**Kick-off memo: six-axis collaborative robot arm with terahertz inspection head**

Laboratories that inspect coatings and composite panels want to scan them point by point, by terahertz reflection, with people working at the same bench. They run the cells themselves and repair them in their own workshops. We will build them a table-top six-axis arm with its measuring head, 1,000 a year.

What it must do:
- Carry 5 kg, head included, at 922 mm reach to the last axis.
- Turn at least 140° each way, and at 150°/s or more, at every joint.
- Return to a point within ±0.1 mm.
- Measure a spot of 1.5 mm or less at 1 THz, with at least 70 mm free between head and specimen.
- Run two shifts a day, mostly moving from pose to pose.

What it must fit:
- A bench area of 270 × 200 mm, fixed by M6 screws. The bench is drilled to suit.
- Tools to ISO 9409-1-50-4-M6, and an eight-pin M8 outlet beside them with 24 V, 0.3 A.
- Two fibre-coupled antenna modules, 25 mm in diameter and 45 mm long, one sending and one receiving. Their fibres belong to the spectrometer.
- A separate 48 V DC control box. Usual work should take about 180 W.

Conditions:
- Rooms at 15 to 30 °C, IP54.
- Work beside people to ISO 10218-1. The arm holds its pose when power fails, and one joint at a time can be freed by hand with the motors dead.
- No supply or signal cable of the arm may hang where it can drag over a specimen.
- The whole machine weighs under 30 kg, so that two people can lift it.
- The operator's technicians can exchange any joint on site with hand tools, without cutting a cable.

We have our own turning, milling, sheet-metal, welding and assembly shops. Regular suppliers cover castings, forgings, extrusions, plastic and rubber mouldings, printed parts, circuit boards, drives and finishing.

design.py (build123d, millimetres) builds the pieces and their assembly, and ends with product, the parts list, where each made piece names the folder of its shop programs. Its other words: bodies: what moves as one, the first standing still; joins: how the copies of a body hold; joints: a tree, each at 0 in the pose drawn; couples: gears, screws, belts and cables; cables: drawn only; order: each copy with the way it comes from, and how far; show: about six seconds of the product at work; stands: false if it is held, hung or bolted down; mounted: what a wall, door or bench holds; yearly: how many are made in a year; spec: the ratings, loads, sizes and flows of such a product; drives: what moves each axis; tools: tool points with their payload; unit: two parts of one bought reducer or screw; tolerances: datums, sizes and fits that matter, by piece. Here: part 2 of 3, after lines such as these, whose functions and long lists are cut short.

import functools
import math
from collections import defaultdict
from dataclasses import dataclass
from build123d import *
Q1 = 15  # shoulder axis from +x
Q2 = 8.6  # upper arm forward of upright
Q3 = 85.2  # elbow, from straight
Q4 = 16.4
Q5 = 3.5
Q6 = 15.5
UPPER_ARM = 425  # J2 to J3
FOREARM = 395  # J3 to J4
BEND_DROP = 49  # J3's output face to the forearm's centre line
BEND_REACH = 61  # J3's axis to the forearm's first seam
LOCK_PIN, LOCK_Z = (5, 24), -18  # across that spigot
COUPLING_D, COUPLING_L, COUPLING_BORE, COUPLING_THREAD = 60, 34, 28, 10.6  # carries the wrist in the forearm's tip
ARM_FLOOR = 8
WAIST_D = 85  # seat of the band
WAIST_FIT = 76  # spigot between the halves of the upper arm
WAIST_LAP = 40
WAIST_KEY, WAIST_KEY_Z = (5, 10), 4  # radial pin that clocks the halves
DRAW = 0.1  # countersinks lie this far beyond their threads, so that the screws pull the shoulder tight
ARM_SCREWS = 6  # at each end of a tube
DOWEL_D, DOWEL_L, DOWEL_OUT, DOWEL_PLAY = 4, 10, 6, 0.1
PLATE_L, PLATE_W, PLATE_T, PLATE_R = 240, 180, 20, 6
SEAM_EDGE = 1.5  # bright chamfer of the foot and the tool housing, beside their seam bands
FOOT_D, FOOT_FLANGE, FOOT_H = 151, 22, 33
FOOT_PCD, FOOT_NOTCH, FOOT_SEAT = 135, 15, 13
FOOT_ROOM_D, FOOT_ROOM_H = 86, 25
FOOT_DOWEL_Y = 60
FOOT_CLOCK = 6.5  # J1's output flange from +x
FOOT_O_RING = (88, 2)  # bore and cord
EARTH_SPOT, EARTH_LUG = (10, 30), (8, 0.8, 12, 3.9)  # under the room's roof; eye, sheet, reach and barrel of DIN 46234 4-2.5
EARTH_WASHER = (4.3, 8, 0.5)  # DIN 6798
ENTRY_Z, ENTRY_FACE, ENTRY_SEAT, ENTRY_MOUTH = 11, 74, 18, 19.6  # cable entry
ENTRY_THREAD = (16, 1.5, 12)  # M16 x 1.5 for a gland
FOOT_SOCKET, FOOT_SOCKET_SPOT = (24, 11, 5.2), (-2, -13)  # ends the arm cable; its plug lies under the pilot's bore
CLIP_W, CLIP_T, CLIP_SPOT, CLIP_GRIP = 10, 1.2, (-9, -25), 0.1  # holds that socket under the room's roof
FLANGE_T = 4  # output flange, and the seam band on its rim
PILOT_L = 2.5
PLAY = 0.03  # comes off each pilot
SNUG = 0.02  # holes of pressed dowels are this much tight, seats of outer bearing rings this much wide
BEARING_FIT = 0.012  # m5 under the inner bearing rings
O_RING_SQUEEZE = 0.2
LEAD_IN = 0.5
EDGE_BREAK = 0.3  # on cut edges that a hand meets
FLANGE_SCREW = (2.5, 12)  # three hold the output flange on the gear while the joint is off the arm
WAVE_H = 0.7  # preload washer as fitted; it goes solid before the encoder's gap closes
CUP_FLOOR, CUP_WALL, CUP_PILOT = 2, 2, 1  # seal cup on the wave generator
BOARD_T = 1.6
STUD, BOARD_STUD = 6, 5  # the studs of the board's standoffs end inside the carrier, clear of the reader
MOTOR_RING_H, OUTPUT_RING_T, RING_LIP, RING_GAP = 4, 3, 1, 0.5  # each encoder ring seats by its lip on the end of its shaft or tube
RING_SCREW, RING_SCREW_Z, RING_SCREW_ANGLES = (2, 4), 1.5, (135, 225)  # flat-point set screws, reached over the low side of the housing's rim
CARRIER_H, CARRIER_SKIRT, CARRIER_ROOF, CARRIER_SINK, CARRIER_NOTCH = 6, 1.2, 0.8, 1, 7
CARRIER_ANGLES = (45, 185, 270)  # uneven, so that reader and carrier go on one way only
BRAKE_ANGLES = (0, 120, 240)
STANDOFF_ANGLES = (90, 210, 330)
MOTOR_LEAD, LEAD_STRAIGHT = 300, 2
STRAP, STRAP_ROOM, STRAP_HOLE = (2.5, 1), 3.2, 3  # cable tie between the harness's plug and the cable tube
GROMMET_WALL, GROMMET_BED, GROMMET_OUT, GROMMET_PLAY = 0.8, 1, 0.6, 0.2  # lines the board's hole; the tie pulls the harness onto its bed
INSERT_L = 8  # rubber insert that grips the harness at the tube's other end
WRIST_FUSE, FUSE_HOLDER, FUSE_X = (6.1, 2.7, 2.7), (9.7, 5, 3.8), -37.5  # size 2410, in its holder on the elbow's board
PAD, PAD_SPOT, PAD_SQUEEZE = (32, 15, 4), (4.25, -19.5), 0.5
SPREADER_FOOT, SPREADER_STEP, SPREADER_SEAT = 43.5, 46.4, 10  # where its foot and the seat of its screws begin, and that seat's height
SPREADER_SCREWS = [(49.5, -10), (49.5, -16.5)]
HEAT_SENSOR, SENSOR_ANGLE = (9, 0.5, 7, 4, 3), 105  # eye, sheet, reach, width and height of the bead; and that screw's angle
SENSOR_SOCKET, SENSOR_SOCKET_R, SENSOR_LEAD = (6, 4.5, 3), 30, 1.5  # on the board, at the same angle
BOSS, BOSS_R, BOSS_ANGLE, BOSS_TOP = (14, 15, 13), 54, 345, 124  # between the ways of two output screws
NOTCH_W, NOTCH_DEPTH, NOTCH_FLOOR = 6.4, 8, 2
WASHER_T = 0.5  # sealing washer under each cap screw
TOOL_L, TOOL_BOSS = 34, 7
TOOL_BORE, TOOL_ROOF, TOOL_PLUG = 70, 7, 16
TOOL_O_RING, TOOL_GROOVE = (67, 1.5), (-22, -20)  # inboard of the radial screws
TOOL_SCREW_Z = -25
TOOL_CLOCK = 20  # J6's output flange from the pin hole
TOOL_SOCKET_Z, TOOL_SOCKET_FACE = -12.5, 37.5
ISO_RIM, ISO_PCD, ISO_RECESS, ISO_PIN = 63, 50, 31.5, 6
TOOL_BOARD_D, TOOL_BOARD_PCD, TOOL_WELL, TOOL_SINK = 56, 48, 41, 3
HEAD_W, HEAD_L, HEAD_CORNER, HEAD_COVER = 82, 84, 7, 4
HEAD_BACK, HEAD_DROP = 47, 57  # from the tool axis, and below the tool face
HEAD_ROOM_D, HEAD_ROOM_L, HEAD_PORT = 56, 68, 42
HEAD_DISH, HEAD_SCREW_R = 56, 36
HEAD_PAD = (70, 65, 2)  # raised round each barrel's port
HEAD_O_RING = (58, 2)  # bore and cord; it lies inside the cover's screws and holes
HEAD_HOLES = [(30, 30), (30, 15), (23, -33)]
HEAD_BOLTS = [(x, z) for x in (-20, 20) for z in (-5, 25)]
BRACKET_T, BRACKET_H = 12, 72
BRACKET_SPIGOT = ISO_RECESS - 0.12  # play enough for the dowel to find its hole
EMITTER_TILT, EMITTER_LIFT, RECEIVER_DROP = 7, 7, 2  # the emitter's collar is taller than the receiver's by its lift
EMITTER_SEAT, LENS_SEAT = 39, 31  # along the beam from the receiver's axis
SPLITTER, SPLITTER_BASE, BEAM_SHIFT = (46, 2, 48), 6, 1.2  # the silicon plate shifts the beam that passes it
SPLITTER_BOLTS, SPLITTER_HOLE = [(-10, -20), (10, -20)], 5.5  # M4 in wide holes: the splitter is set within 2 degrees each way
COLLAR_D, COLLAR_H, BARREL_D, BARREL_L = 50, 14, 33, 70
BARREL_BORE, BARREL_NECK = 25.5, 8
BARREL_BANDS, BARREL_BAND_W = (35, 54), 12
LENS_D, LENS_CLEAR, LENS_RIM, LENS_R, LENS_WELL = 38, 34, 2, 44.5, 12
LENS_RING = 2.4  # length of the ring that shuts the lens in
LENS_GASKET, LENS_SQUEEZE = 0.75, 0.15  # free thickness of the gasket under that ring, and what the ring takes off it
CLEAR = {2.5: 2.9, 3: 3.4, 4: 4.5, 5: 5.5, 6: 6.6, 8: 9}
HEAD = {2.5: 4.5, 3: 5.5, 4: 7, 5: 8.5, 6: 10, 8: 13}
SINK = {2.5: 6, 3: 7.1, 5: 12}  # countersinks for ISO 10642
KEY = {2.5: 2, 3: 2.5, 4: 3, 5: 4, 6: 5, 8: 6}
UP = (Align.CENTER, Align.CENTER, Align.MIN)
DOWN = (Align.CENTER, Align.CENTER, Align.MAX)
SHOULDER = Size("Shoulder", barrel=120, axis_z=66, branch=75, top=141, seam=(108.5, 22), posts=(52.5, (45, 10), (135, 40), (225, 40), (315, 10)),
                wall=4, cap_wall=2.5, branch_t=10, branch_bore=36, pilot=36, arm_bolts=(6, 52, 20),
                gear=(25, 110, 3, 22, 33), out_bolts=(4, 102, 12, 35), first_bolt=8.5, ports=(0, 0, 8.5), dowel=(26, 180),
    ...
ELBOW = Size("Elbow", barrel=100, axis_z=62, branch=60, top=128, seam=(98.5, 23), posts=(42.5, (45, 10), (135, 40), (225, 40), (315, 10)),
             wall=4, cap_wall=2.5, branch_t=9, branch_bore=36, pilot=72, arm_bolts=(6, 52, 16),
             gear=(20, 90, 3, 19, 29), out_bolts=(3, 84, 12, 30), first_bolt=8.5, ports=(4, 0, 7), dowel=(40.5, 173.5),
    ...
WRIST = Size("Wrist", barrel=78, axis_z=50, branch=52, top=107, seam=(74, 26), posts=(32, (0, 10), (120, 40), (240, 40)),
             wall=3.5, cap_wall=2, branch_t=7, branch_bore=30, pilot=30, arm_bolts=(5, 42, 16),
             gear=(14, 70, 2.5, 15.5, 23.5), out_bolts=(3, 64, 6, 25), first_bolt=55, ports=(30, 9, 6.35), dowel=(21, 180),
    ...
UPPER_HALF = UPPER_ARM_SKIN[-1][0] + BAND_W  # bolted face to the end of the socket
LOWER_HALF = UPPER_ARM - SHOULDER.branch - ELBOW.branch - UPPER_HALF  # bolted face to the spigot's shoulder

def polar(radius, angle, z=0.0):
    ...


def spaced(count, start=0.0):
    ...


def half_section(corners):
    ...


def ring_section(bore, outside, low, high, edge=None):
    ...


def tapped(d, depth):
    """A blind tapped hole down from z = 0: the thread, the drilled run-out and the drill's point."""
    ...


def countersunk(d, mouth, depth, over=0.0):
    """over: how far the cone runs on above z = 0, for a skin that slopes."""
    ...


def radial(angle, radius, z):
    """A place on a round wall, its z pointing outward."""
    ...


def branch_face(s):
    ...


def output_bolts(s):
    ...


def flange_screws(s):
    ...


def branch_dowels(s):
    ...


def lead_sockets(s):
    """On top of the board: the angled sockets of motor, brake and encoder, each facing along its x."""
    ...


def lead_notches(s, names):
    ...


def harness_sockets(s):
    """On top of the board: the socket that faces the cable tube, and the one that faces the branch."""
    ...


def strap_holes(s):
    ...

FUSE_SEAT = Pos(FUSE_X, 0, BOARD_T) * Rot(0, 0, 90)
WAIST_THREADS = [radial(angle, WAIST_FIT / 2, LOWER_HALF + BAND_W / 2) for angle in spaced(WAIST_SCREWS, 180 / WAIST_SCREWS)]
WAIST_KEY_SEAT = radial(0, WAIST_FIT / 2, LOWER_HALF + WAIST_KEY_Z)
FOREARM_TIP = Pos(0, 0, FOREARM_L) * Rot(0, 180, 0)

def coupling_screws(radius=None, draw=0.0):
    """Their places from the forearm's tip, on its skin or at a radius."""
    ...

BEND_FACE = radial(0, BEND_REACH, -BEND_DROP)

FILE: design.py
def foot_section():
    rebate, deep = FOOT_O_RING[0] + 2 * FOOT_O_RING[1], FOOT_O_RING[1] * (1 - O_RING_SQUEEZE)
    return [(rebate, 0), (FOOT_D, 0, LEAD_IN), (FOOT_D, FOOT_FLANGE, 1), (SHOULDER.branch_d, FOOT_FLANGE), (SHOULDER.branch_d, FOOT_H, SEAM_EDGE),
            (SHOULDER.pilot, FOOT_H, LEAD_IN), (SHOULDER.pilot, FOOT_ROOM_H), (FOOT_ROOM_D, FOOT_ROOM_H), (FOOT_ROOM_D, deep), (rebate, deep)]


ENTRY = radial(180, ENTRY_FACE, ENTRY_Z)


def notch_mouth():
    """Corners of the flare that breaks both upright edges of a bolt's notch, which opens along x."""
    start = math.sqrt(FOOT_D ** 2 - FOOT_NOTCH ** 2) / 2 - LEAD_IN
    return [(start + run, side * (FOOT_NOTCH / 2 + run)) for side, run in ((1, 3), (1, -1), (-1, -1), (-1, 3))]


def make_foot():
    with BuildSketch() as notches:
        with PolarLocations(FOOT_PCD / 2 + 8, 4, 45):
            SlotCenterToCenter(16, FOOT_NOTCH)
    with BuildPart() as foot:
        revolve(half_section(foot_section()), Axis.Z)
        extrude(Pos(0, 0, FOOT_SEAT) * notches.sketch, amount=FOOT_H, mode=Mode.SUBTRACT)
        extrude(Pos(0, 0, FOOT_FLANGE - EDGE_BREAK) * notches.sketch, amount=EDGE_BREAK, taper=-45, mode=Mode.SUBTRACT)
        with BuildSketch(Plane.XY.offset(FOOT_SEAT)):
            with PolarLocations(0, 4, 45):
                Polygon(*notch_mouth(), align=None)
        extrude(amount=FOOT_H, mode=Mode.SUBTRACT)
        with PolarLocations(FOOT_PCD / 2, 4, 45):
            Hole(CLEAR[8] / 2)
        with PolarLocations(FOOT_DOWEL_Y, 2, 90):
            Hole(8.1 / 2, 10)
        with Locations((0, 0, FOOT_H)):
            with Locations(Rot(0, 0, FOOT_CLOCK)):
                with Locations(*output_bolts(SHOULDER)):
                    add(tapped(SHOULDER.out_bolts[0], 10.5), mode=Mode.SUBTRACT)
                with Locations(polar(*SHOULDER.dowel)):
                    Hole((DOWEL_D + DOWEL_PLAY) / 2, FOOT_H - FOOT_ROOM_H)
            with Locations(EARTH_SPOT, CLIP_SPOT):
                Hole(4 / 2, FOOT_H - FOOT_ROOM_H)
        with Locations(ENTRY):
            with Locations((0, 0, FOOT_D / 2 - ENTRY_FACE)):
                add(countersunk(ENTRY_SEAT, ENTRY_MOUTH, FOOT_D / 2 - ENTRY_FACE), mode=Mode.SUBTRACT)
            Hole(ENTRY_THREAD[0] / 2, ENTRY_THREAD[2])
            Hole((ENTRY_THREAD[0] - ENTRY_THREAD[1]) / 2, ENTRY_FACE - FOOT_ROOM_D / 2 + 2)
    return foot.part


# ---- Tool end
TOOL_SOCKET = radial(90, TOOL_SOCKET_FACE, TOOL_SOCKET_Z)
TOOL_LEAD = Pos(0, 15, BOARD_T) * Rot(0, 0, 90)
TOOL_INLET = Pos(3.45, 0, BOARD_T)
TOOL_FACE = -TOOL_L - TOOL_BOSS
TOOL_DECK = TOOL_PLUG - TOOL_L
TOOL_BOARD_Z = TOOL_DECK - TOOL_SINK


def tool_housing_section():
    return [(WRIST.pilot, 0, LEAD_IN), (WRIST.branch_d, 0, SEAM_EDGE), (WRIST.branch_d, -TOOL_L, 0.8), (TOOL_BORE, -TOOL_L, LEAD_IN),
            (TOOL_BORE, TOOL_DECK), (TOOL_BORE - 2, TOOL_DECK), (TOOL_BORE - 2, -TOOL_ROOF), (WRIST.pilot, -TOOL_ROOF)]


def make_tool_housing():
    with BuildPart() as housing:
        revolve(half_section(tool_housing_section()), Axis.Z)
        with Locations(Rot(0, 0, TOOL_CLOCK)):
            with Locations(*output_bolts(WRIST)):
                Hole(WRIST.out_bolts[0] / 2, TOOL_ROOF)
            with Locations(polar(*WRIST.dowel)):
                Hole((DOWEL_D + DOWEL_PLAY) / 2, TOOL_ROOF)
        with Locations(*[radial(angle, WRIST.branch_d / 2, TOOL_SCREW_Z) for angle in spaced(4, 45)]):
            add(countersunk(CLEAR[3], SINK[3], 5), mode=Mode.SUBTRACT)
        with Locations(TOOL_SOCKET):  # M8 x 0.5 for the tool socket
            Cylinder(11 / 2, 3, align=UP, mode=Mode.SUBTRACT)
            Hole(8 / 2, 6)
    return housing.part


def tool_flange_section():
    plug, groove, (low, high) = TOOL_BORE - PLAY, TOOL_BORE - 2 * TOOL_O_RING[1] * (1 - O_RING_SQUEEZE), TOOL_GROOVE
    return [(0, TOOL_FACE + 6), (ISO_RECESS, TOOL_FACE + 6), (ISO_RECESS, TOOL_FACE, LEAD_IN), (ISO_RIM, TOOL_FACE, LEAD_IN), (ISO_RIM, -TOOL_L),
            (plug, -TOOL_L, EDGE_BREAK), (plug, low), (groove, low), (groove, high), (plug, high),
            (plug, TOOL_DECK, 0.3), (TOOL_BOARD_D + 1.5, TOOL_DECK, LEAD_IN), (TOOL_BOARD_D + 1.5, TOOL_BOARD_Z),
            (TOOL_WELL, TOOL_BOARD_Z), (TOOL_WELL, TOOL_BOARD_Z - 4), (0, TOOL_BOARD_Z - 4)]


def make_tool_flange():
    with BuildPart() as flange:
        revolve(half_section(tool_flange_section()), Axis.Z)
        with Locations(Pos(0, 0, TOOL_FACE) * Rot(180, 0, 0)):
            with PolarLocations(ISO_PCD / 2, 4, 45):
                add(tapped(6, 9.6), mode=Mode.SUBTRACT)
            with Locations((ISO_PCD / 2, 0)):
                Hole(ISO_PIN / 2, 7)
        with Locations(*[radial(angle, TOOL_BORE / 2, TOOL_SCREW_Z) for angle in spaced(4, 45)]):
            add(tapped(3, 5.5), mode=Mode.SUBTRACT)
        with Locations(*[polar(TOOL_BOARD_PCD / 2, angle, TOOL_BOARD_Z) for angle in spaced(2)]):
            add(tapped(3, 6), mode=Mode.SUBTRACT)
    return flange.part


def make_tool_board():
    with BuildPart() as board:
        Cylinder(TOOL_BOARD_D / 2, BOARD_T, align=UP)
        with PolarLocations(TOOL_BOARD_PCD / 2, 2):
            Hole(3.2 / 2)
    return board.part


# ---- Terahertz head. The block's z runs from its back to its cover, its y is up
BEAM = Pos(0, -RECEIVER_DROP, HEAD_PORT) * Rot(0, 0, -EMITTER_TILT)  # the emitter's axis, where it crosses the receiver's
EMITTER = BEAM * Pos(0, EMITTER_SEAT) * Rot(-90, 0, 0)
RECEIVER = Pos(HEAD_W / 2, -RECEIVER_DROP, HEAD_PORT) * Rot(0, 90, 0)
WINDOW = BEAM * Pos(BEAM_SHIFT, -LENS_SEAT) * Rot(90, 0, 0)  # the lens's seat, square to the beam
HEAD_SEAT = Pos(0, -HEAD_BACK, -HEAD_DROP) * Rot(90, 0, 0)
HEAD_PADS = [radial(angle, HEAD_W / 2, HEAD_PORT) for angle in (0, 90)]


def bracket_outline():
    with BuildSketch() as outline:
        Circle(ISO_RIM / 2)
        Rectangle(ISO_RIM, HEAD_BACK, align=(Align.CENTER, Align.MAX))
    return outline.sketch


def make_head_bracket():
    with BuildPart() as bracket:
        extrude(bracket_outline(), amount=-BRACKET_T)
        with Locations((0, BRACKET_T / 2 - HEAD_BACK, 0)):
            Box(ISO_RIM, BRACKET_T, BRACKET_H, align=DOWN)
        end, *_, top = bracket.edges().group_by(Axis.Z)
        chamfer(top + end + bracket.edges().filter_by(Axis.Z).group_by(Axis.Y)[0], EDGE_BREAK)  # tumbling breaks the edges inside the angle
        revolve(half_section([(0, 0), (BRACKET_SPIGOT, 0), (BRACKET_SPIGOT, 3, LEAD_IN), (0, 3)]), Axis.Z)
        with PolarLocations(ISO_PCD / 2, 4, 45):
            Hole(CLEAR[6] / 2)
        with Locations((ISO_PCD / 2, 0)):
            Hole((ISO_PIN - SNUG) / 2)
        with Locations(HEAD_SEAT):
            with Locations(*HEAD_BOLTS):
                Hole(CLEAR[5] / 2, BRACKET_T)
    return bracket.part


def head_outline():
    with BuildSketch() as outline:
        Rectangle(HEAD_W, HEAD_W)
        chamfer(outline.vertices(), HEAD_CORNER)
    return outline.sketch


def make_head_block():
    with BuildPart() as block:
        extrude(head_outline(), amount=HEAD_L)
        chamfer(block.edges().group_by(Axis.Z)[-1], LEAD_IN)  # the seam behind the cover
        chamfer(block.edges().group_by(Axis.Z)[0], EDGE_BREAK)
        with Locations(*HEAD_PADS):
            Box(*HEAD_PAD, align=UP)
        chamfer(block.edges().group_by(Axis.X)[-1] + block.edges().group_by(Axis.Y)[-1], LEAD_IN)
        with Locations(*SPLITTER_BOLTS):
            Hole(SPLITTER_HOLE / 2)
        with Locations((0, 0, HEAD_L)):
            Hole(HEAD_ROOM_D / 2, HEAD_ROOM_L)
            Hole(HEAD_O_RING[0] / 2 + HEAD_O_RING[1], HEAD_O_RING[1] * (1 - O_RING_SQUEEZE))
            with PolarLocations(HEAD_SCREW_R, 4):
                add(tapped(3, 7), mode=Mode.SUBTRACT)
        with Locations(*[Pos(x, y) * Rot(180, 0, 0) for x, y in HEAD_BOLTS]):
            add(tapped(5, 10), mode=Mode.SUBTRACT)
        with Locations(EMITTER, RECEIVER):
            Cylinder(COLLAR_D / 2 + 0.5, 10, align=UP, mode=Mode.SUBTRACT)
            Hole(24 / 2, 20)  # M24 x 1 for the barrels
        with Locations(WINDOW):
            Cylinder((LENS_D + 0.1) / 2, LENS_WELL, align=UP, mode=Mode.SUBTRACT)
            Hole(LENS_CLEAR / 2, 16)
        mouths = block.faces().sort_by(Axis.X)[-1].inner_wires() + block.faces().sort_by(Axis.Y)[0].inner_wires()
        chamfer(mouths.edges(), EDGE_BREAK)
    return block.part


def lens_ring_section():
    return [(LENS_CLEAR, 0, EDGE_BREAK), (LENS_D, 0, LEAD_IN), (LENS_D, LENS_RING), (LENS_CLEAR, LENS_RING)]


def make_lens_ring():
    """Bonded into the block against the gasket on the lens's rim, as no glue holds on the lens itself."""
    with BuildPart() as ring:
        revolve(half_section(lens_ring_section()), Axis.Z)
    return ring.part


def make_lens_gasket():
    with BuildPart() as gasket:
        revolve(half_section(ring_section(LENS_CLEAR, LENS_D, 0, LENS_GASKET)), Axis.Z)
    return gasket.part


def make_head_cover():
    with BuildPart() as cover:
        extrude(head_outline(), amount=HEAD_COVER)
        chamfer(cover.edges().group_by(Axis.Z)[-1], LEAD_IN)
        chamfer(cover.edges().group_by(Axis.Z)[0], EDGE_BREAK)
        revolve(half_section([(0, HEAD_COVER), (HEAD_DISH, HEAD_COVER), (HEAD_DISH - 2, HEAD_COVER - 1), (HEAD_DISH - 2, HEAD_COVER / 2), (0, HEAD_COVER / 2)]), Axis.Z, mode=Mode.SUBTRACT)
        with Locations((0, 0, HEAD_COVER)):
            with PolarLocations(HEAD_SCREW_R, 4):
                add(countersunk(CLEAR[3], SINK[3], HEAD_COVER), mode=Mode.SUBTRACT)
            with Locations(*[(way * x, y) for x, y in HEAD_HOLES for way in (-1, 1)]):
                Hole(2.5 / 2)
    return cover.part


def head_barrel_section(lift, floor):
    bands = [corner for z in BARREL_BANDS for corner in ((BARREL_D - 0.6, z - BARREL_BAND_W / 2 - 0.8), (BARREL_D, z - BARREL_BAND_W / 2),
                                                         (BARREL_D, z + BARREL_BAND_W / 2), (BARREL_D - 0.6, z + BARREL_BAND_W / 2 + 0.8))]
    end = -BARREL_NECK - lift
    return [(16, end), (24, end, 0.8), (24, -2 - lift), (22.4, -2 - lift), (22.4, -lift), (COLLAR_D, -lift, LEAD_IN), (COLLAR_D, COLLAR_H, LEAD_IN), (BARREL_D - 0.6, COLLAR_H),
            *bands, (BARREL_D - 0.6, BARREL_L, LEAD_IN), (BARREL_BORE, BARREL_L, 1), (BARREL_BORE, floor), (16, floor)]


def barrel_screws(radius):
    return [radial(angle, radius, z) for z in BARREL_BANDS for angle in spaced(4, 45)]


def make_head_barrel(lift, floor):
    with BuildPart() as barrel:
        revolve(half_section(head_barrel_section(lift, floor)), Axis.Z)
        with Locations(*barrel_screws(BARREL_D / 2)):
            Hole(3 / 2, 5)
    return barrel.part


# ---- Bought units. Motors, bearings and seals have stock sizes; gears, brakes and encoders follow such units and are ordered to these sizes
def race_d(s):
    return s.spline[0] + 4


def make_flexspline(s):
    """The hat: bolting flange, diaphragm and the thin toothed cup."""
    _, across, flange, _, length = s.gear
    with BuildPart() as hat:
        revolve(half_section([(s.spline[0], 0), (across, 0), (across, flange), (s.spline[0], flange), (s.spline[0], flange - 0.5), (s.teeth_d, flange - 0.5),
                              (s.teeth_d, length - 1), (s.teeth_d - 1.2, length - 1), (s.teeth_d - 1.2, flange - 1.1), (s.spline[0], flange - 1.1)]), Axis.Z)
        with Locations(*output_bolts(s)):
            Hole(CLEAR[s.out_bolts[0]] / 2)
        with Locations(*flange_screws(s)):
            Hole(CLEAR[FLANGE_SCREW[0]] / 2)
    return hat.part


def make_output_ring(s):
    """Outer ring of the crossed roller bearing, with its raceway and the seat of the oil seal."""
    _, across, flange, top, _ = s.gear
    bore, middle = race_d(s) + 0.3, (flange + top - 3) / 2
    with BuildPart() as ring:
        revolve(half_section([(bore, flange), (across, flange), (across, top, LEAD_IN), (bore + 2, top), (bore + 2, top - 3), (bore, top - 3),
                              (bore, middle + 2), (bore + 3.6, middle), (bore, middle - 2)]), Axis.Z)
        with Locations(*output_bolts(s)):
            Hole(CLEAR[s.out_bolts[0]] / 2)
        with Locations(*flange_screws(s)):
            Hole(FLANGE_SCREW[0] / 2, FLANGE_SCREW[1] - 2)
    return ring.part


def make_circular_spline(s):
    """The rigid ring, on the inner ring of the crossed roller bearing."""
    _, _, flange, top, length = s.gear
    thread, circle, count, _ = s.spline_bolts
    race, middle, teeth = race_d(s), (flange + top - 3) / 2, length - s.spline[1]
    with BuildPart() as ring:
        revolve(half_section([(s.teeth_d + 3, flange + 0.5), (race, flange + 0.5), (race, middle - 2), (race - 3.6, middle), (race, middle + 2), (race, top - 3.5),
                              (s.spline[0] - PLAY, top - 3.5), (s.spline[0] - PLAY, length, LEAD_IN), (s.teeth_d + 0.3, length), (s.teeth_d + 0.3, teeth), (s.teeth_d + 3, teeth)]), Axis.Z)
        with Locations((0, 0, length)):
            with PolarLocations(circle / 2, count):
                Hole(thread / 2, 2 * thread + 1)
    return ring.part


def make_wave_generator(s):
    """The cam in its thin ball bearing; its oval of under a millimetre is drawn round"""
    thread, circle, count, _ = s.cam_bolts
    across, high, seat, pilot = s.teeth_d - 1.5, s.spline[1] - 1.5, s.shaft_z - s.cam_z, s.front_bearing[0] + PLAY
    with BuildPart() as cam:
        revolve(half_section([(s.shaft_bore, CUP_PILOT), (pilot, CUP_PILOT), (pilot, 0), (across, 0, 0.3), (across, high, 0.3),
                              (pilot, high), (pilot, seat), (s.shaft_bore, seat)]), Axis.Z)
        for low in (0, high - 1):
            revolve(half_section(ring_section(0.82 * across, 0.94 * across, low, low + 1)), Axis.Z, mode=Mode.SUBTRACT)
        with PolarLocations(circle / 2, count):
            Hole(CLEAR[thread] / 2)
    return cam.part


def make_lip_seal(bore, across, width):
    middle = (bore + across) / 2
    with BuildPart() as seal:
        revolve(half_section([(across, 0), (across, width), (bore + 1, width), (bore - 0.8, 0.3 * width), (bore + 0.8, 0.1 * width), (middle - 0.6, 0.1 * width),
                              (middle - 0.4, 0.7 * width), (middle + 0.8, 0.7 * width), (middle + 0.8, 0)]), Axis.Z)
    return seal.part


def make_sprung_seal(bore, across, w):
    """Rotary shaft seal, type A; its open side faces the grease at +z."""
    r, h = bore / 2, (across - bore) / 2
    ring = [(0.93, 0), (1, 0.1), (1, 0.9), (0.93, 1), (0.76, 1), (0.72, 0.95), (0.72, 0.28)]
    lip = [(0.3, 0.28), (0.25, 0.42), (0.3, 0.56), (0.3, 0.76), (0.36, 0.8), (0.36, 0.88), (0.3, 0.95), (0.23, 0.95), (0, 0.72), (0.205, 0.28), (0.22, 0)]
    with BuildPart() as seal:
        with BuildSketch(Plane.XZ):
            with BuildLine():
                Polyline(*[(r + a * h, b * w) for a, b in ring], *[(r + a * w, b * w) for a, b in lip], close=True)
            make_face()
            with Locations((r + 0.34 * w, 0.66 * w)):
                Circle(0.07 * w)  # garter spring
        revolve(axis=Axis.Z)
    return seal.part


def output_seal(s):
    return s.spline[0] - PLAY, race_d(s) + 2.3, 3


def make_stator(s):
    across, stack, _, gap, _, _ = s.motor
    with BuildPart() as stator:
        Cylinder(across / 2, stack, align=UP)
        Hole(gap / 2)
        with PolarLocations(gap / 2, 18):
            Box(2.4, 1.2, stack, align=UP, mode=Mode.SUBTRACT)
    return stator.part


def make_windings(s):
    across, stack, head, gap, _, rim = s.motor
    with BuildPart() as windings:
        for low in (-head, stack):
            revolve(half_section(ring_section(gap + 2.6, across - 2 * rim, low, low + head, 1)), Axis.Z)
    return windings.part


def make_rotor(s):
    _, stack, _, gap, bore, _ = s.motor
    with BuildPart() as rotor:
        Cylinder(gap / 2 - 0.6, stack + 4, align=UP)
        Hole(bore / 2)
        with PolarLocations(gap / 2 - 0.6, 20):
            Box(4, 0.5, stack + 4, align=UP, mode=Mode.SUBTRACT)
    return rotor.part


def raceway(bore, across, width, play=0.0):
    """Where the balls stand in the groove of the inner ring."""
    land, floor = bore + 0.36 * (across - bore) + play, bore + 0.2 * (across - bore) + play
    return [(land, 0.25 * width), (floor, 0.4 * width), (floor, 0.6 * width), (land, 0.75 * width)]


def make_outer_ring(bore, across, width):
    """With its balls and seals, which stand back from the faces."""
    land, balls = across - 0.3 * (across - bore), raceway(bore, across, width, 0.1)
    with BuildPart() as ring:
        revolve(half_section([(across, 0, 0.25), (across, width, 0.25), (land, width), (land, width - 0.4), (balls[0][0], width - 0.4), *reversed(balls),
                              (balls[0][0], 0.4), (land, 0.4), (land, 0)]), Axis.Z)
    return ring.part


def make_inner_ring(bore, across, width):
    groove = raceway(bore, across, width)
    with BuildPart() as ring:
        revolve(half_section([(bore, 0, 0.25), (groove[0][0], 0), *groove, (groove[0][0], width), (bore, width, 0.25)]), Axis.Z)
    return ring.part


def make_wave_washer(bearing):
    bore, across, _ = bearing
    strip = 0.3
    wave = (WAVE_H - strip) / 2
    rims = [Edge.make_spline([polar(d / 2, angle, wave + wave * math.cos(math.radians(3 * angle))) for angle in spaced(36)], periodic=True) for d in ((bore + across) / 2 + 0.4, across - 0.4)]
    with BuildPart() as washer:
        extrude(Face.make_surface_from_curves(*rims), amount=strip, dir=(0, 0, 1))
    return washer.part


def make_brake_body(s):
    """Friction flange, armature and magnet, with a notch that the motor's leads pass."""
    across, high, hub, _ = s.brake
    with BuildPart() as body:
        revolve(half_section(ring_section(hub + 2, across, 0, high, 0.3)), Axis.Z)
        revolve(half_section(ring_section(hub, 2 * s.stack_r - 7, 1.9, 4.6)), Axis.Z, mode=Mode.SUBTRACT)
        revolve(half_section(ring_section(across - 1.5, across, 1.9, 4.6)), Axis.Z, mode=Mode.SUBTRACT)
        with Locations(*[polar(s.stack_r, angle, high) for angle in BRAKE_ANGLES]):
            CounterBoreHole(CLEAR[3] / 2, 3, high - 11)
        with Locations(*[polar(s.stack_r, angle, high) for angle in CARRIER_ANGLES]):
            Hole(3 / 2, 7)
        with BuildSketch():
            with PolarLocations(min(s.lead_r, s.stack_r) + 10, 1, MOTOR_LEAD):
                SlotCenterToCenter(20, s.wires[2] + 1.5)
        extrude(amount=high, mode=Mode.SUBTRACT)
    return body.part


def make_brake_disc(s):
    with BuildPart() as disc:
        Cylinder(s.stack_r - 4, 2.5, align=UP)
        with BuildSketch():
            Circle(s.brake[2] / 2)
            Rectangle(s.brake[3], s.brake[0], mode=Mode.INTERSECT)
        extrude(amount=2.5, mode=Mode.SUBTRACT)
    return disc.part


def ring_screws(across):
    return [radial(angle, across / 2, RING_SCREW_Z) for angle in RING_SCREW_ANGLES]


def make_motor_ring(s):
    with BuildPart() as ring:
        Cylinder(s.ring / 2, MOTOR_RING_H, align=UP)
        Hole(s.shaft_bore / 2)
        with BuildSketch():
            Circle((s.brake[2] - 0.1 + PLAY) / 2)
            Rectangle(s.brake[3], s.ring, mode=Mode.INTERSECT)
        extrude(amount=MOTOR_RING_H - RING_LIP, mode=Mode.SUBTRACT)
        with Locations(*ring_screws(s.ring)):
            Hole(RING_SCREW[0] / 2, s.ring / 3)
    return ring.part


def make_output_encoder_ring(s):
    """The magnetic track and the bearing's seat are ground on one hub."""
    hub, race, end = s.encoder_bearing[0] + BEARING_FIT / 2, s.encoder_bearing_z - s.output_ring_z, s.tube_end - s.output_ring_z
    with BuildPart() as ring:
        revolve(half_section([(s.tube[2], 0, 0.3), (s.ring, 0), (s.ring, OUTPUT_RING_T), (hub + 2.4, OUTPUT_RING_T), (hub + 2.4, race), (hub, race),
                              (hub, end + RING_LIP, 0.3), (s.tube_bore, end + RING_LIP, LEAD_IN), (s.tube_bore, end), (s.tube[2], end)]), Axis.Z)
        with Locations(*ring_screws(s.ring)):
            Hole(RING_SCREW[0] / 2, s.ring / 3)
    return ring.part


def make_encoder_reader(s):
    with BuildPart() as reader:
        Cylinder(s.reader_d / 2, BOARD_T, align=UP)
        Hole(s.shaft_bore / 2 + 0.5)
        with Locations(*[polar(s.stack_r, angle) for angle in CARRIER_ANGLES]):
            Hole(CLEAR[3] / 2)
        extrude(lead_notches(s, ("Motor socket", "Brake socket")), amount=BOARD_T, mode=Mode.SUBTRACT)
    return reader.part


def wire_side(s, k):
    """How far the power pair (0) or the control bundle (1) lies beside the harness's middle."""
    return (1, -1)[k] * (s.wires[k] / 2 + 0.4)


def in_tube(s):
    """The size whose harness runs down this joint's cable tube: the wrist's thinner one begins behind its fuse, on the elbow's board."""
    return WRIST if s is ELBOW else s


def make_harness_insert(s):
    with BuildPart() as insert:
        Cylinder(s.tube_bore / 2 + 0.2, INSERT_L, align=UP)
        chamfer(insert.edges().filter_by(GeomType.CIRCLE), LEAD_IN)
        for k in (0, 1):
            with Locations((0, wire_side(in_tube(s), k))):
                Hole((in_tube(s).wires[k] + 0.1) / 2)
                Box(0.2, s.tube_bore, INSERT_L, align=(Align.CENTER, Align.MAX if k else Align.MIN, Align.MIN), mode=Mode.SUBTRACT)
    return insert.part


def make_cable_tie(s):
    (width, thick), half, top = STRAP, s.wires[0] + 0.4, BOARD_T + GROMMET_BED + in_tube(s).wires[0]
    with BuildPart() as tie:
        with BuildSketch(Plane.YZ):
            with Locations((0, top / 2)):
                RectangleRounded(2 * (half + thick), top + 2 * thick, 0.8 + thick)
                RectangleRounded(2 * half, top, 0.8, mode=Mode.SUBTRACT)
        extrude(amount=width / 2, both=True)
        with Locations((0, -half - 2, BOARD_T + 0.5)):  # its head
            Box(width + 0.4, 3.6, 3.5, align=UP)
    return tie.part


def make_wrist_fuse():
    with BuildPart() as fuse:
        Box(*WRIST_FUSE, align=DOWN)
        chamfer(fuse.edges().filter_by(Axis.X), 0.3)
    return fuse.part

def make_fuse_holder():
    """Two pairs of clips hold the fuse's caps; between them it lies open to tweezers."""
    length, width, height = WRIST_FUSE
    with BuildPart() as holder:
        Box(*FUSE_HOLDER, align=UP)
        with Locations((0, 0, FUSE_HOLDER[2])):
            Box(length + 0.2, width - SNUG, height, align=DOWN, mode=Mode.SUBTRACT)
            Box(length / 2, FUSE_HOLDER[1], height, align=DOWN, mode=Mode.SUBTRACT)
    return holder.part


def make_thermal_pad():
    with BuildPart() as pad:
        Box(*PAD, align=UP)
    return pad.part


def make_heat_sensor():
    """A thermistor potted on the tail of a ring lug; z = 0 bears on the rear plate, and the lead leaves upward."""
    eye, sheet, reach, bead, high = HEAT_SENSOR
    with BuildPart() as sensor:
        with BuildSketch():
            Circle(eye / 2)
            Rectangle(reach + bead / 2, bead, align=(Align.MAX, Align.CENTER))
            Circle(CLEAR[5] / 2, mode=Mode.SUBTRACT)
        extrude(amount=sheet)
        with Locations((-reach, 0, 0)):
            Box(bead, bead, high, align=UP)
    return sensor.part


def make_socket_clip():
    """A P-clip as it lies closed round the foot's socket; z = 0 bears on the roof."""
    (_, width, height), reach = FOOT_SOCKET, FOOT_SOCKET_SPOT[1] - CLIP_SPOT[1]
    with BuildPart() as clip:
        with BuildSketch():
            Circle(CLIP_W / 2)
            Rectangle(CLIP_W, reach, align=(Align.CENTER, Align.MIN))
        extrude(amount=-2 * CLIP_T)
        Hole(CLEAR[4] / 2)
        for grow, corner, mode in ((2 * CLIP_T, CLIP_T + 0.2, Mode.ADD), (-CLIP_GRIP, 0.2, Mode.SUBTRACT)):
            with BuildSketch(Plane.YZ):
                with Locations((reach, -CLIP_T - height / 2)):
                    RectangleRounded(width + grow, height + grow, corner)
            extrude(amount=CLIP_W / 2, both=True, mode=mode)
    return clip.part


def make_socket(length, width, height):
    """A keyed board socket with its plug in it."""
    with BuildPart() as socket:
        Box(length, width, height, align=UP)
        chamfer(socket.edges().filter_by(Axis.X).group_by(Axis.Z)[-1].sort_by(Axis.Y)[0], 1.2)
    return socket.part


def make_lead_grommet(s):
    with BuildPart() as grommet:
        revolve(half_section(ring_section(s.wires[2] + 0.1, s.wires[2] + 2.3, 0, s.plate_t, 0.3)), Axis.Z)
    return grommet.part


def make_standoff(length, flats, stud=STUD):
    with BuildPart() as standoff:
        with BuildSketch():
            RegularPolygon(flats / 2, 6, major_radius=False, rotation=30)
        extrude(amount=length)
        Cylinder(3 / 2, stud, align=DOWN)
        with Locations((0, 0, length)):
            Hole(3 / 2, min(6, length - 0.8))
    return standoff.part


def make_washer(bore, across, thick):
    with BuildPart() as washer:
        revolve(half_section(ring_section(bore, across, 0, thick)), Axis.Z)
    return washer.part


def make_o_ring(bore, cord):
    with BuildPart() as ring:
        Torus((bore + cord) / 2, cord / 2)
    return ring.part


def make_earth_lug():
    eye, sheet, reach, barrel = EARTH_LUG
    with BuildPart() as lug:
        with BuildSketch():
            Circle(eye / 2)
            Rectangle(eye, 3.4, align=(Align.MIN, Align.CENTER))
            Circle(4.3 / 2, mode=Mode.SUBTRACT)
        extrude(amount=sheet)
        with Locations(radial(0, reach, barrel / 2 + 0.1)):
            Cylinder(barrel / 2, 5, align=DOWN)
    return lug.part


def make_cable_boot():
    with BuildPart() as boot:
        revolve(half_section([(9, -9), (16, -9), (16, 0), (17.5, 0), (17.5, 1.5), (14.5, 1.5), (14.5, 4.5), (11, 5.5), (10.5, 10), (9, 10)]), Axis.Z)
    return boot.part


def make_tool_socket():
    with BuildPart() as socket:
        revolve(half_section([(0, -6), (8, -6), (8, 0), (10, 0), (10, 4, LEAD_IN), (7, 4), (7, 1), (0, 1)]), Axis.Z)
    return socket.part


def make_antenna():
    with BuildPart() as antenna:
        revolve(half_section([(0, 0), (25, 0, LEAD_IN), (25, 42, LEAD_IN), (6, 42), (6, 45), (0, 45)]), Axis.Z)
    return antenna.part


def make_beam_splitter():
    """Its lower face halves the angle between beam and receiver, where their axes cross."""
    with BuildPart() as splitter:
        Cylinder((HEAD_ROOM_D - 0.1) / 2, SPLITTER_BASE, align=UP)
        with Locations(*SPLITTER_BOLTS):
            Hole(4 / 2)
        with Locations(Pos(BEAM_SHIFT, -RECEIVER_DROP) * Rot(0, 0, 45 - EMITTER_TILT / 2)):
            Box(*SPLITTER, align=(Align.CENTER, Align.MIN, Align.MIN))
    return splitter.part


def make_lens():
    clear = LENS_CLEAR / 2
    sag = LENS_R - math.sqrt(LENS_R ** 2 - clear ** 2)
    with BuildPart() as lens:
        with BuildSketch(Plane.XZ):
            with BuildLine():
                rim = Polyline((clear, 0), (LENS_D / 2, 0), (LENS_D / 2, LENS_RIM), (clear, LENS_RIM))
                middle = Line((0, -sag), (0, LENS_RIM + sag))
                for end in (0, 1):
                    TangentArc(middle @ end, rim @ end, tangent=(1, 0))
            make_face()
        revolve(axis=Axis.Z)
    return lens.part


def hex_socket(across, top):
    with BuildSketch(Plane.XY.offset(top)) as socket:
        RegularPolygon(across / 2, 6, major_radius=False)
    return socket.sketch


@functools.cache
def make_cap_screw(d, length):
    with BuildPart() as screw:
        revolve(half_section([(0, -length), (d, -length, 0.1 * d), (d, 0), (HEAD[d], 0), (HEAD[d], d, 0.1 * d), (0, d)]), Axis.Z)
        extrude(hex_socket(KEY[d], d), amount=-0.55 * d, mode=Mode.SUBTRACT)
    return screw.part


def make_sunk_screw(d, length):
    with BuildPart() as screw:
        revolve(half_section([(0, -length), (d, -length, 0.1 * d), (d, -0.62 * d), (2.24 * d, 0), (0, 0)]), Axis.Z)
        extrude(hex_socket(KEY[d] - 0.5, 0), amount=-0.44 * d, mode=Mode.SUBTRACT)
    return screw.part


def make_set_screw(d, length):
    with BuildPart() as screw:
        revolve(half_section([(0, -length), (d, -length, 0.12 * d), (d, 0), (0, 0)]), Axis.Z)
        extrude(hex_socket(d / 2, 0), amount=-d / 2, mode=Mode.SUBTRACT)
    return screw.part


def make_dowel(d, length):
    with BuildPart() as dowel:
        Cylinder(d / 2, length, align=UP)
        chamfer(dowel.edges().filter_by(GeomType.CIRCLE), 0.1 * d)
    return dowel.part


# ---- The chain. HOUSINGS[j] places joint j's housing, OUTPUTS[j] the face that its gear turns
FOOT_AT = Pos(0, 0, PLATE_T)
EARTH_AT = FOOT_AT * Pos(*EARTH_SPOT, FOOT_ROOM_H - EARTH_WASHER[2]) * Rot(0, 180, 0)
FOOT_SOCKET_AT = FOOT_AT * Pos(*FOOT_SOCKET_SPOT, FOOT_ROOM_H - CLIP_T - FOOT_SOCKET[2])
OUTPUTS, HOUSINGS = {}, {}
OUTPUTS[1] = FOOT_AT * Pos(0, 0, FOOT_H)
HOUSINGS[1] = OUTPUTS[1] * Rot(0, 0, Q1)
OUTPUTS[2] = HOUSINGS[1] * branch_face(SHOULDER)
HOUSINGS[2] = OUTPUTS[2] * Rot(0, 0, 180 + Q2)
HOUSINGS[3] = HOUSINGS[2] * Pos(UPPER_ARM, 0, SHOULDER.axis_z - ELBOW.axis_z) * Rot(0, 0, 180)
OUTPUTS[3] = HOUSINGS[3] * Rot(0, 0, 180 + Q3)
HOUSINGS[4] = OUTPUTS[3] * Pos(FOREARM, 0, WRIST.axis_z - BEND_DROP) * Rot(0, 180, 0)
OUTPUTS[4] = HOUSINGS[4] * Rot(0, 0, 180 - Q4)
HOUSINGS[5] = OUTPUTS[4] * branch_face(WRIST).inverse()
OUTPUTS[5] = HOUSINGS[5] * Rot(0, 0, -90 - Q5)
HOUSINGS[6] = OUTPUTS[5] * branch_face(WRIST).inverse()
OUTPUTS[6] = HOUSINGS[6] * Rot(0, 0, 180 + Q6)
FLANGES = {**OUTPUTS, 1: OUTPUTS[1] * Rot(0, 0, FOOT_CLOCK), 6: OUTPUTS[6] * Rot(0, 0, TOOL_CLOCK)}
LOWER_ARM_AT = HOUSINGS[2] * branch_face(SHOULDER)
UPPER_ARM_AT = HOUSINGS[3] * branch_face(ELBOW)
FOREARM_AT = OUTPUTS[3] * BEND_FACE
TOOL_AT = OUTPUTS[6] * Pos(0, 0, TOOL_FACE)
HEAD_AT = TOOL_AT * HEAD_SEAT
TOOL_BOARD_AT = OUTPUTS[6] * Pos(0, 0, TOOL_BOARD_Z) * Rot(0, 0, 180)

LINKS = ["frame", "shoulder", "upper arm", "forearm", "wrist 1", "wrist 2", "tool"]
SIZES = {1: SHOULDER, 2: SHOULDER, 3: ELBOW, 4: WRIST, 5: WRIST, 6: WRIST}
# J1 and J2 ride on their own outputs; the other four turn the next link
HOUSED_IN = {j: LINKS[j if j < 3 else j - 1] for j in SIZES}
GEARED_TO = {j: LINKS[j - 1 if j < 3 else j] for j in SIZES}
# In the middle of J5's range the tool points along J4's axis, away from the forearm.
# The bare arm's J6 turns 175 each way too, but this head would strike the housings of J4 and J5. It stops a finger's gap of 25 short of both (ISO 13854)
# while J5 is within 110 of its middle, which covers both head-down postures; beyond that the controller narrows J6's range to keep the gap.
EMITTER_IN_J6 = (HOUSINGS[6].inverse() * HEAD_AT * EMITTER * Pos(0, 0, EMITTER_LIFT + BARREL_L)).position
LIMITS = {1: (175, Q1), 2: (175, Q2), 3: (160, Q3), 4: (175, Q4), 5: (175, Q5 - 90), 6: (100, round(math.degrees(math.atan2(EMITTER_IN_J6.Y, EMITTER_IN_J6.X))) - 180)}
# The power pair leaves each output on this face's +y. It lines up with the cable tie in the middle of the range, where the harness has no twist.
WIRE_FACES = {j: HOUSINGS[j] * Rot(0, 0, pose if j in (3, 6) else -pose) for j, (_, pose) in LIMITS.items()}

places, bodies, joins = defaultdict(list), {link: [] for link in LINKS}, []


def point(place, *local):
    return [round(v, 3) for v in (place * Pos(*local)).position]


def way(place, *local):
    return [round(v, 6) for v in ((place * Pos(*(local or (0, 0, 1)))).position - place.position).normalized()]


def copies(name, body, *spots):
    """Notes where copies of a piece stand and what they move with; gives their names."""
    names = [f"{name}-{len(places[name]) + k + 1}" for k in range(len(spots))]
    places[name] += spots
    bodies.setdefault(body, []).extend(names)
    return names


def copy_in(j, part):
    return f"{SIZES[j].name} {part}-{sum(SIZES[k] is SIZES[j] for k in range(1, j + 1))}"


def step(names, direction, travel):
    return {"put": names, "from": direction, "travel": travel}


def bolt_circle(place, circle, count, z, start=0.0, flip=False):
    return [place * Pos(polar(circle / 2, angle, z)) * Rot(180 * flip, 0, 0) for angle in spaced(count, start)]


def sunk_by(d, draw=0.0):
    return Pos(0, 0, (2.24 * d - SINK[d]) / 2 + draw)


def bearing(j, which, z, turns_with):
    at = HOUSINGS[j] * Pos(0, 0, z)
    return copies(f"{SIZES[j].name} {which} bearing outer ring", HOUSED_IN[j], at) + copies(f"{SIZES[j].name} {which} bearing inner ring", turns_with, at)


def board_size(s):
    return "Small" if s is WRIST else "Large"


def build_motor(j):
    """Groups and steps of joint j's motor. It is built into the housing, the shaft on a guide mandrel, and is tied down before anything else goes on it."""
    s, at, link, rotor = SIZES[j], HOUSINGS[j], HOUSED_IN[j], f"J{j} rotor"
    rear, front, far = way(at), way(at, 0, 0, -1), s.top + 10

    def one(part, body, z):
        return copies(f"{s.name} {part}", body, at * Pos(0, 0, z))

    sleeve, plate, shaft = one("motor sleeve", link, 0), one("rear plate", link, 0), one("motor shaft", rotor, 0)
    seal, cup = one("shaft seal", link, s.nose_z), one("seal cup", rotor, 0)
    tube_seal = copies(f"{s.name} tube seal", rotor, at * Pos(0, 0, s.cup_z + LEAD_IN + s.tube_seal[2]) * Rot(180, 0, 0))
    stator = one("motor stator", link, s.stack_z) + one("motor windings", link, s.stack_z)
    grommet = copies(f"{s.name} lead grommet", link, at * Pos(polar(s.lead_r, MOTOR_LEAD, s.plate_z)))
    magnets = one("motor rotor", rotor, s.stack_z - 2)
    first, second = bearing(j, "front", s.floor_top - s.front_bearing[2], rotor), bearing(j, "rear", s.plate_z, rotor)
    _, circle, count, _ = s.cam_bolts
    # The front bearing's outer ring is bonded: it takes the wave generator's thrust both ways, hot or cold
    joins.extend([[seal[0], sleeve[0], "press"], [tube_seal[0], cup[0], "press"], [stator[0], sleeve[0], "glue"], [magnets[0], shaft[0], "glue"],
                  [first[0], sleeve[0], "glue"], [first[1], shaft[0], "press"], [second[1], shaft[0], "press"], [grommet[0], plate[0], "press"]])
    groups = [{"group": f"J{j} shaft", "steps": [{"put": shaft}, step(magnets, rear, 70), step(second, rear, 40), step(first, front, 30)]},
              {"group": f"J{j} stator", "steps": [{"put": sleeve}, step(seal, front, 15), step(stator, rear, 50)]}]
    return groups, [
        step([f"@J{j} stator"], rear, far), step([f"@J{j} shaft"], rear, far),
        step(one("wave washer", link, s.plate_z + s.rear_bearing[2]), rear, 60), step(plate, rear, 60), step(grommet, rear, 60),
        *([step(copies("Heat sensor", link, at * Rot(0, 0, SENSOR_ANGLE) * Pos(s.ties[1], 0, s.plate_top)), rear, 60)] if s is SHOULDER else []),
        step(copies(f"{s.name} tie screw", link, *[at * Pos(polar(s.ties[1], angle, s.plate_top + HEAT_SENSOR[1] * (s is SHOULDER and angle == SENSOR_ANGLE)))
                                                   for angle in s.tie_angles]), rear, far),
        step(one("wave generator", rotor, s.cam_z), front, 45), step(cup, front, 45),
        step(copies(f"{s.name} cam screw", rotor, *bolt_circle(at, circle, count, s.cam_z - CUP_FLOOR, flip=True)), front, 45), step(tube_seal, front, 30),
        step(one("brake", link, s.plate_top) + one("brake disc", rotor, s.plate_top + 2), rear, 50),
        step(copies("Brake screw", link, *[at * Pos(polar(s.stack_r, angle, s.plate_top + 11)) for angle in BRAKE_ANGLES]), rear, 50)]


def build_encoders(j):
    """Both rings slide on up to their lips, and two set screws hold each, so that reader, brake, seals and gear come out again unharmed.
    The carrier finds its centre on the tube before it is screwed down."""
    s, at, link, geared = SIZES[j], HOUSINGS[j], HOUSED_IN[j], GEARED_TO[j]
    rear = way(at)

    def stacked(name, z, angles):
        return step(copies(name, link, *[at * Rot(0, 0, angle) * Pos(s.stack_r, 0, z) for angle in angles]), rear, 50)

    def laid(name, z):
        return step(copies(name, link, at * Pos(0, 0, z)), rear, 50)

    def screwed(body, z, seat):
        spots = [at * Pos(0, 0, z) * screw for screw in ring_screws(seat + 2 * RING_SCREW[1])]
        return [step(copies("Encoder set screw", body, spot), way(spot), 12) for spot in spots]

    fast = copies(f"{s.name} motor encoder ring", f"J{j} rotor", at * Pos(0, 0, s.motor_ring_z))
    slow = copies(f"{s.name} output encoder ring", geared, at * Pos(0, 0, s.output_ring_z))
    rings = bearing(j, "encoder", s.encoder_bearing_z, geared)
    joins.append([rings[1], slow[0], "press"])
    return [{"group": f"J{j} ring", "steps": [{"put": slow}, step(rings, rear, 15)]}], [
        step(fast, rear, 50), *screwed(f"J{j} rotor", s.motor_ring_z, s.brake[2] - 0.1),
        stacked("Reader standoff", s.brake_top, CARRIER_ANGLES), laid(f"{s.name} encoder reader", s.reader_z),
        step([f"@J{j} ring"], rear, 50), *screwed(geared, s.output_ring_z, s.tube[2] - PLAY),
        laid(f"{board_size(s)} encoder wave washer", s.tube_end), laid(f"{board_size(s)} encoder carrier", s.carrier_z),
        stacked("Carrier screw", s.carrier_z + CARRIER_H - CARRIER_SINK, CARRIER_ANGLES), stacked("Board standoff", s.carrier_z + CARRIER_H, STANDOFF_ANGLES)]


def build_joint(j):
    """Joint j as a closed module. It is run in on the bench, where its zero is set against the dowel of its flange and stored in its reader,
    as it is again after a repair. The harness's insert is pressed in with the joint in the middle of its range."""
    s, at, out, link, geared = SIZES[j], HOUSINGS[j], FLANGES[j], HOUSED_IN[j], GEARED_TO[j]
    rear, front, far = way(at), way(at, 0, 0, -1), s.top + 10

    def turning(part, z=0.0):
        return copies(f"{s.name} {part}", geared, out * Pos(0, 0, z))

    flange, tube, band = turning("output flange"), turning("cable tube"), turning("seam band")
    dowel = copies("Arm dowel", geared, out * Pos(polar(*s.dowel, -DOWEL_OUT - 0.2)))
    insert = copies(f"{s.name} harness insert", geared, WIRE_FACES[j] * Pos(0, 0, -PILOT_L))
    gear = [*turning("flexspline", FLANGE_T), *turning("output bearing", FLANGE_T), *turning("output seal", s.ring_top - 3),
            *copies(f"{s.name} circular spline", link, at * Pos(0, 0, FLANGE_T))]
    joins.append([band[0], flange[0], "press"])  # the rubber band is stretched on
    joins.extend([[tube[0], flange[0], "press"], [dowel[0], flange[0], "press"], [insert[0], tube[0], "press"]])
    (motor, motor_steps), (ring, encoder_steps) = build_motor(j), build_encoders(j)
    return [*motor, *ring,
            {"group": f"J{j} output", "steps": [{"put": flange}, step(tube, rear, 20), step(dowel, front, 15), step(band, rear, far)]},
            {"group": f"J{j} module", "steps": [
                {"put": copies(f"{s.name} housing", link, at)}, step(gear, front, 50),
                step(copies(f"{s.name} spline screw", link, *bolt_circle(at, *s.spline_bolts[1:3], s.bulkhead_top)), rear, far),
                *motor_steps, step([f"@J{j} output"], front, far),
                step(copies("Flange screw", geared, *[out * Pos(spot) * Rot(180, 0, 0) * sunk_by(FLANGE_SCREW[0]) for spot in flange_screws(s)]), front, 20),
                *encoder_steps, step(insert, front, 15)]}]


def bolt_joint(j):
    """The output screws go in from the cap's side, through the housing's ports."""
    s = SIZES[j]
    return step(copies(f"{s.name} output screw", GEARED_TO[j], *[FLANGES[j] * Pos(0, 0, s.ring_top) * Pos(spot) for spot in output_bolts(s)]), way(HOUSINGS[j]), s.top + 10)


def close_joint(j):
    """Groups and steps for joint j's drive board and cap; all plugs go in on top of the board."""
    s, at, link = SIZES[j], HOUSINGS[j], HOUSED_IN[j]
    rear, deck = way(at), at * Pos(0, 0, s.board_z)
    kind = s.name if s is ELBOW else board_size(s)
    board, tie = copies(f"{kind} drive board", link, deck), copies(f"{kind} cable tie", link, deck * Pos(strap_holes(s)[0][0], 0))
    sockets = copies("Harness socket", link, *[deck * place for place in harness_sockets(s)])
    sockets += [name for socket, place in lead_sockets(s).items() for name in copies(socket, link, deck * place)]
    posts = [name for angle, length in s.posts[1:] for name in copies(f"Cap post {length}", link, at * Rot(0, 0, angle) * Pos(s.posts[0], 0, s.post_top - length))]
    notches = [at * Pos(polar(s.posts[0], angle, s.post_top + NOTCH_FLOOR)) for angle, _ in s.posts[1:]]
    grommet, groups, extras = copies(f"{board_size(s)} harness grommet", link, deck * Pos(0, 0, BOARD_T)), [], []
    if s is SHOULDER:
        sockets += copies("Sensor socket", link, deck * Rot(0, 0, SENSOR_ANGLE) * Pos(SENSOR_SOCKET_R, 0, BOARD_T))
        pad, spreader = copies("Thermal pad", link, deck * Pos(*PAD_SPOT, BOARD_T)), copies("Heat spreader", link, at)
        groups = [{"group": f"J{j} spreader", "steps": [{"put": spreader}, step(pad, way(at, 0, 0, -1), 15)]}]
        extras = [[f"@J{j} spreader"], copies("Spreader screw", link, *[at * Pos(x, y, BOSS_TOP + SPREADER_SEAT) for x, y in SPREADER_SCREWS])]
        joins.append([pad[0], spreader[0], "glue"])
    if s is ELBOW:
        sockets += copies("Wrist fuse holder", link, deck * FUSE_SEAT)
        extras = [copies("Wrist fuse", link, deck * FUSE_SEAT * Pos(0, 0, FUSE_HOLDER[2]))]
        joins.append(["Wrist fuse holder-1", "Wrist fuse-1", "clamp"])
    joins.extend([[tie[0], board[0], "tie"], [tie[0], grommet[0], "tie"], *([socket, board[0], "solder"] for socket in sockets)])
    return [*groups, {"group": f"J{j} drive", "steps": [{"put": board}, step(sockets, rear, 15)]}], [
        step(posts, rear, 60), step([f"@J{j} drive"], rear, 50),
        step(copies("Board screw", link, *[deck * Pos(polar(s.stack_r, angle, BOARD_T)) for angle in STANDOFF_ANGLES]), rear, 50),
        step(grommet, rear, 30), {"put": tie, "in_place": "tied"}, *[step(extra, rear, 30) for extra in extras],
        step(copies(f"{s.name} cap gasket", link, at), rear, 70), step(copies(f"{s.name} cap", link, at), rear, 70),
        step(copies("Cap sealing washer", link, *notches), rear, 20),
        step(copies("Cap screw", link, *[notch * Pos(0, 0, WASHER_T) for notch in notches]), rear, 25)]


def with_dowel(name, place, j, which=0):
    """Steps that press a dowel into a piece which meets the branch of joint j."""
    s, link = SIZES[j], HOUSED_IN[j]
    face = HOUSINGS[j] * branch_face(s)
    piece, dowel = copies(name, link, place), copies("Arm dowel", link, face * Pos(branch_dowels(s)[which]) * Pos(0, 0, -DOWEL_L / 2))
    joins.append([dowel[0], piece[0], "press"])
    return [{"put": piece}, step(dowel, way(face, 0, 0, -1), 15)]


def bolt_tube(group, j, travel):
    """A half of the upper arm, or the wrist coupling, onto the branch of joint j; the driver goes in by its open end."""
    s = SIZES[j]
    at = HOUSINGS[j] * branch_face(s)
    return [step([group], way(at), 20), step(copies(f"{s.name} arm screw", HOUSED_IN[j], *bolt_circle(at, s.arm_bolts[1], ARM_SCREWS, ARM_FLOOR, 30)), way(at), travel)]


def trim(name, link, face):
    return step(copies(f"{name} trim ring", link, face), way(face, 0, 0, -1), 40)


def build_foot():
    """The gland goes in first, while its socket and earth lug are loose and turn with it; then both are screwed down, and only then is the room closed.
    J1's harness is plugged in through the pilot's bore while the joint hangs 150 off, and coils into the room as it is lowered."""
    up, down, clip_at = [0, 0, 1], way(EARTH_AT), FOOT_AT * Pos(*CLIP_SPOT, FOOT_ROOM_H)
    socket, clip = copies("Foot socket", "frame", FOOT_SOCKET_AT), copies("Foot socket clip", "frame", clip_at)
    joins.append([clip[0], socket[0], "clamp"])
    plate, dowels = copies("Table plate", "frame", Pos()), copies("Foot dowel", "frame", *bolt_circle(FOOT_AT, 2 * FOOT_DOWEL_Y, 2, -12, 90))
    joins.extend([dowel, plate[0], "press"] for dowel in dowels)
    wired = [{"put": copies("Foot", "frame", FOOT_AT)}, step(copies("Cable boot", "frame", FOOT_AT * ENTRY), way(ENTRY), 60),
             step(copies("Earth washer", "frame", EARTH_AT * Pos(0, 0, -EARTH_WASHER[2])), down, 35), step(copies("Earth lug", "frame", EARTH_AT), down, 35),
             step(copies("Earth screw", "frame", EARTH_AT * Pos(0, 0, EARTH_LUG[1])), down, 40),
             step(["@foot socket"], down, 35), step(copies("Clip screw", "frame", clip_at * Pos(0, 0, -2 * CLIP_T) * Rot(180, 0, 0)), down, 40),
             step(copies("Foot O-ring", "frame", FOOT_AT * Pos(0, 0, foot_section()[-1][1] / 2)), down, 10)]
    return [{"group": "foot socket", "steps": [{"put": socket}, step(clip, [1, 0, 0], 30)]},
            {"group": "foot", "steps": wired}, {"put": plate}, step(dowels, up, 20), step(["@foot"], up, 20),
            step(copies("Foot screw", "frame", *bolt_circle(FOOT_AT, FOOT_PCD, 4, FOOT_SEAT, 45)), up, 50)]


def build_upper_arm():
    """Groups and steps: each half is bolted to its joint, and they meet at the waist."""
    link, wall = "upper arm", (WAIST_D - WAIST_FIT) / 2
    key_at = LOWER_ARM_AT * WAIST_KEY_SEAT
    key, screws = copies("Waist key", link, key_at * Pos(0, 0, wall - 0.3 - WAIST_KEY[1])), [LOWER_ARM_AT * place * Pos(0, 0, wall) * sunk_by(5, DRAW) for place in WAIST_THREADS]
    joins.append([key[0], "Upper arm bottom-1", "press"])
    joins.append(["Waist band-1", "Upper arm top-1", "press"])  # the silicone band is stretched on
    groups = [{"group": "lower tube", "steps": [*with_dowel("Upper arm bottom", LOWER_ARM_AT, 2), step(key, way(key_at), 15), trim("Shoulder", link, LOWER_ARM_AT)]},
              {"group": "upper tube", "steps": [*with_dowel("Upper arm top", UPPER_ARM_AT, 3), trim("Elbow", link, UPPER_ARM_AT)]},
              {"group": "elbow", "steps": [{"put": ["@J3 module"]}, *bolt_tube("@upper tube", 3, UPPER_HALF + 20)]}]
    return groups, [*bolt_tube("@lower tube", 2, LOWER_HALF + WAIST_LAP + 20), step(["@elbow"], way(LOWER_ARM_AT), WAIST_LAP + 20),
                    *[step(copies("Waist screw", link, screw), way(screw), 20) for screw in screws],
                    {"put": copies("Waist band", link, LOWER_ARM_AT * Pos(0, 0, LOWER_HALF)), "in_place": "threaded"}]  # it waits on the lower half and is rolled up over the screws


def build_forearm():
    """Groups and steps. Epoxy and a cross pin, which clocks them, make one link of bend and forearm; the wrist comes off it by six screws from outside."""
    link, tip, back = "forearm", FOREARM_AT * FOREARM_TIP, way(FOREARM_AT, 0, 0, -1)
    bend, pin = copies("Elbow bend", link, OUTPUTS[3]), copies("Forearm lock pin", link, OUTPUTS[3] * Pos(BEND_REACH + LOCK_Z, 0, -LOCK_PIN[1] - 0.5))
    screws = [tip * place * sunk_by(5, DRAW) for place in coupling_screws()]
    joins.extend([["Forearm-1", bend[0], "glue"], [pin[0], bend[0], "press"]])
    groups = [{"group": "forearm link", "steps": [*with_dowel("Forearm", FOREARM_AT, 4, 1), trim("Forearm", link, FOREARM_AT), step(bend, back, 40), step(pin, way(OUTPUTS[3]), 30)]},
              {"group": "coupling", "steps": with_dowel("Wrist coupling", tip, 4)},
              {"group": "wrist", "steps": [{"put": ["@J4 module"]}, *bolt_tube("@coupling", 4, COUPLING_L + 20)]}]
    return groups, [step(["@forearm link"], way(OUTPUTS[3], 0, 0, -1), 20), bolt_joint(3),
                    trim("Wrist", link, tip), step(["@wrist"], way(FOREARM_AT), COUPLING_L + 20), *[step(copies("Coupling screw", link, screw), way(screw), 20) for screw in screws]]


def build_tool_end():
    """Groups and steps. The open housing is bolted to J6 first. The harness and the socket's lead are plugged to the board in the open,
    40 clear of the housing's mouth; both curl into the housing as the flange closes it."""
    at = OUTPUTS[6]
    board, socket = copies("Tool board", "tool", TOOL_BOARD_AT), copies("Tool harness socket", "tool", TOOL_BOARD_AT * TOOL_INLET)
    lead = copies("Tool lead socket", "tool", TOOL_BOARD_AT * TOOL_LEAD)
    joins.extend([name, board[0], "solder"] for name in socket + lead)
    screws = [at * radial(angle, WRIST.branch_d / 2, TOOL_SCREW_Z) * sunk_by(3) for angle in spaced(4, 45)]
    groups = [{"group": "tool housing", "steps": [{"put": copies("Tool housing", "tool", at)}, step(copies("Tool socket", "tool", at * TOOL_SOCKET), way(at * TOOL_SOCKET), 15)]},
              {"group": "tool flange", "steps": [
                  {"put": copies("Tool flange", "tool", at)}, step(copies("Tool O-ring", "tool", at * Pos(0, 0, sum(TOOL_GROOVE) / 2)), way(at), 15),
                  step(board, way(at), 15), step(socket + lead, way(at), 15),
                  step(copies("Board screw", "tool", *bolt_circle(at, TOOL_BOARD_PCD, 2, TOOL_BOARD_Z + BOARD_T)), way(at), 20)]}]
    return groups, [step(["@tool flange"], way(at, 0, 0, -1), 60), *[step(copies("Tool screw", "tool", screw), way(screw), 20) for screw in screws]]
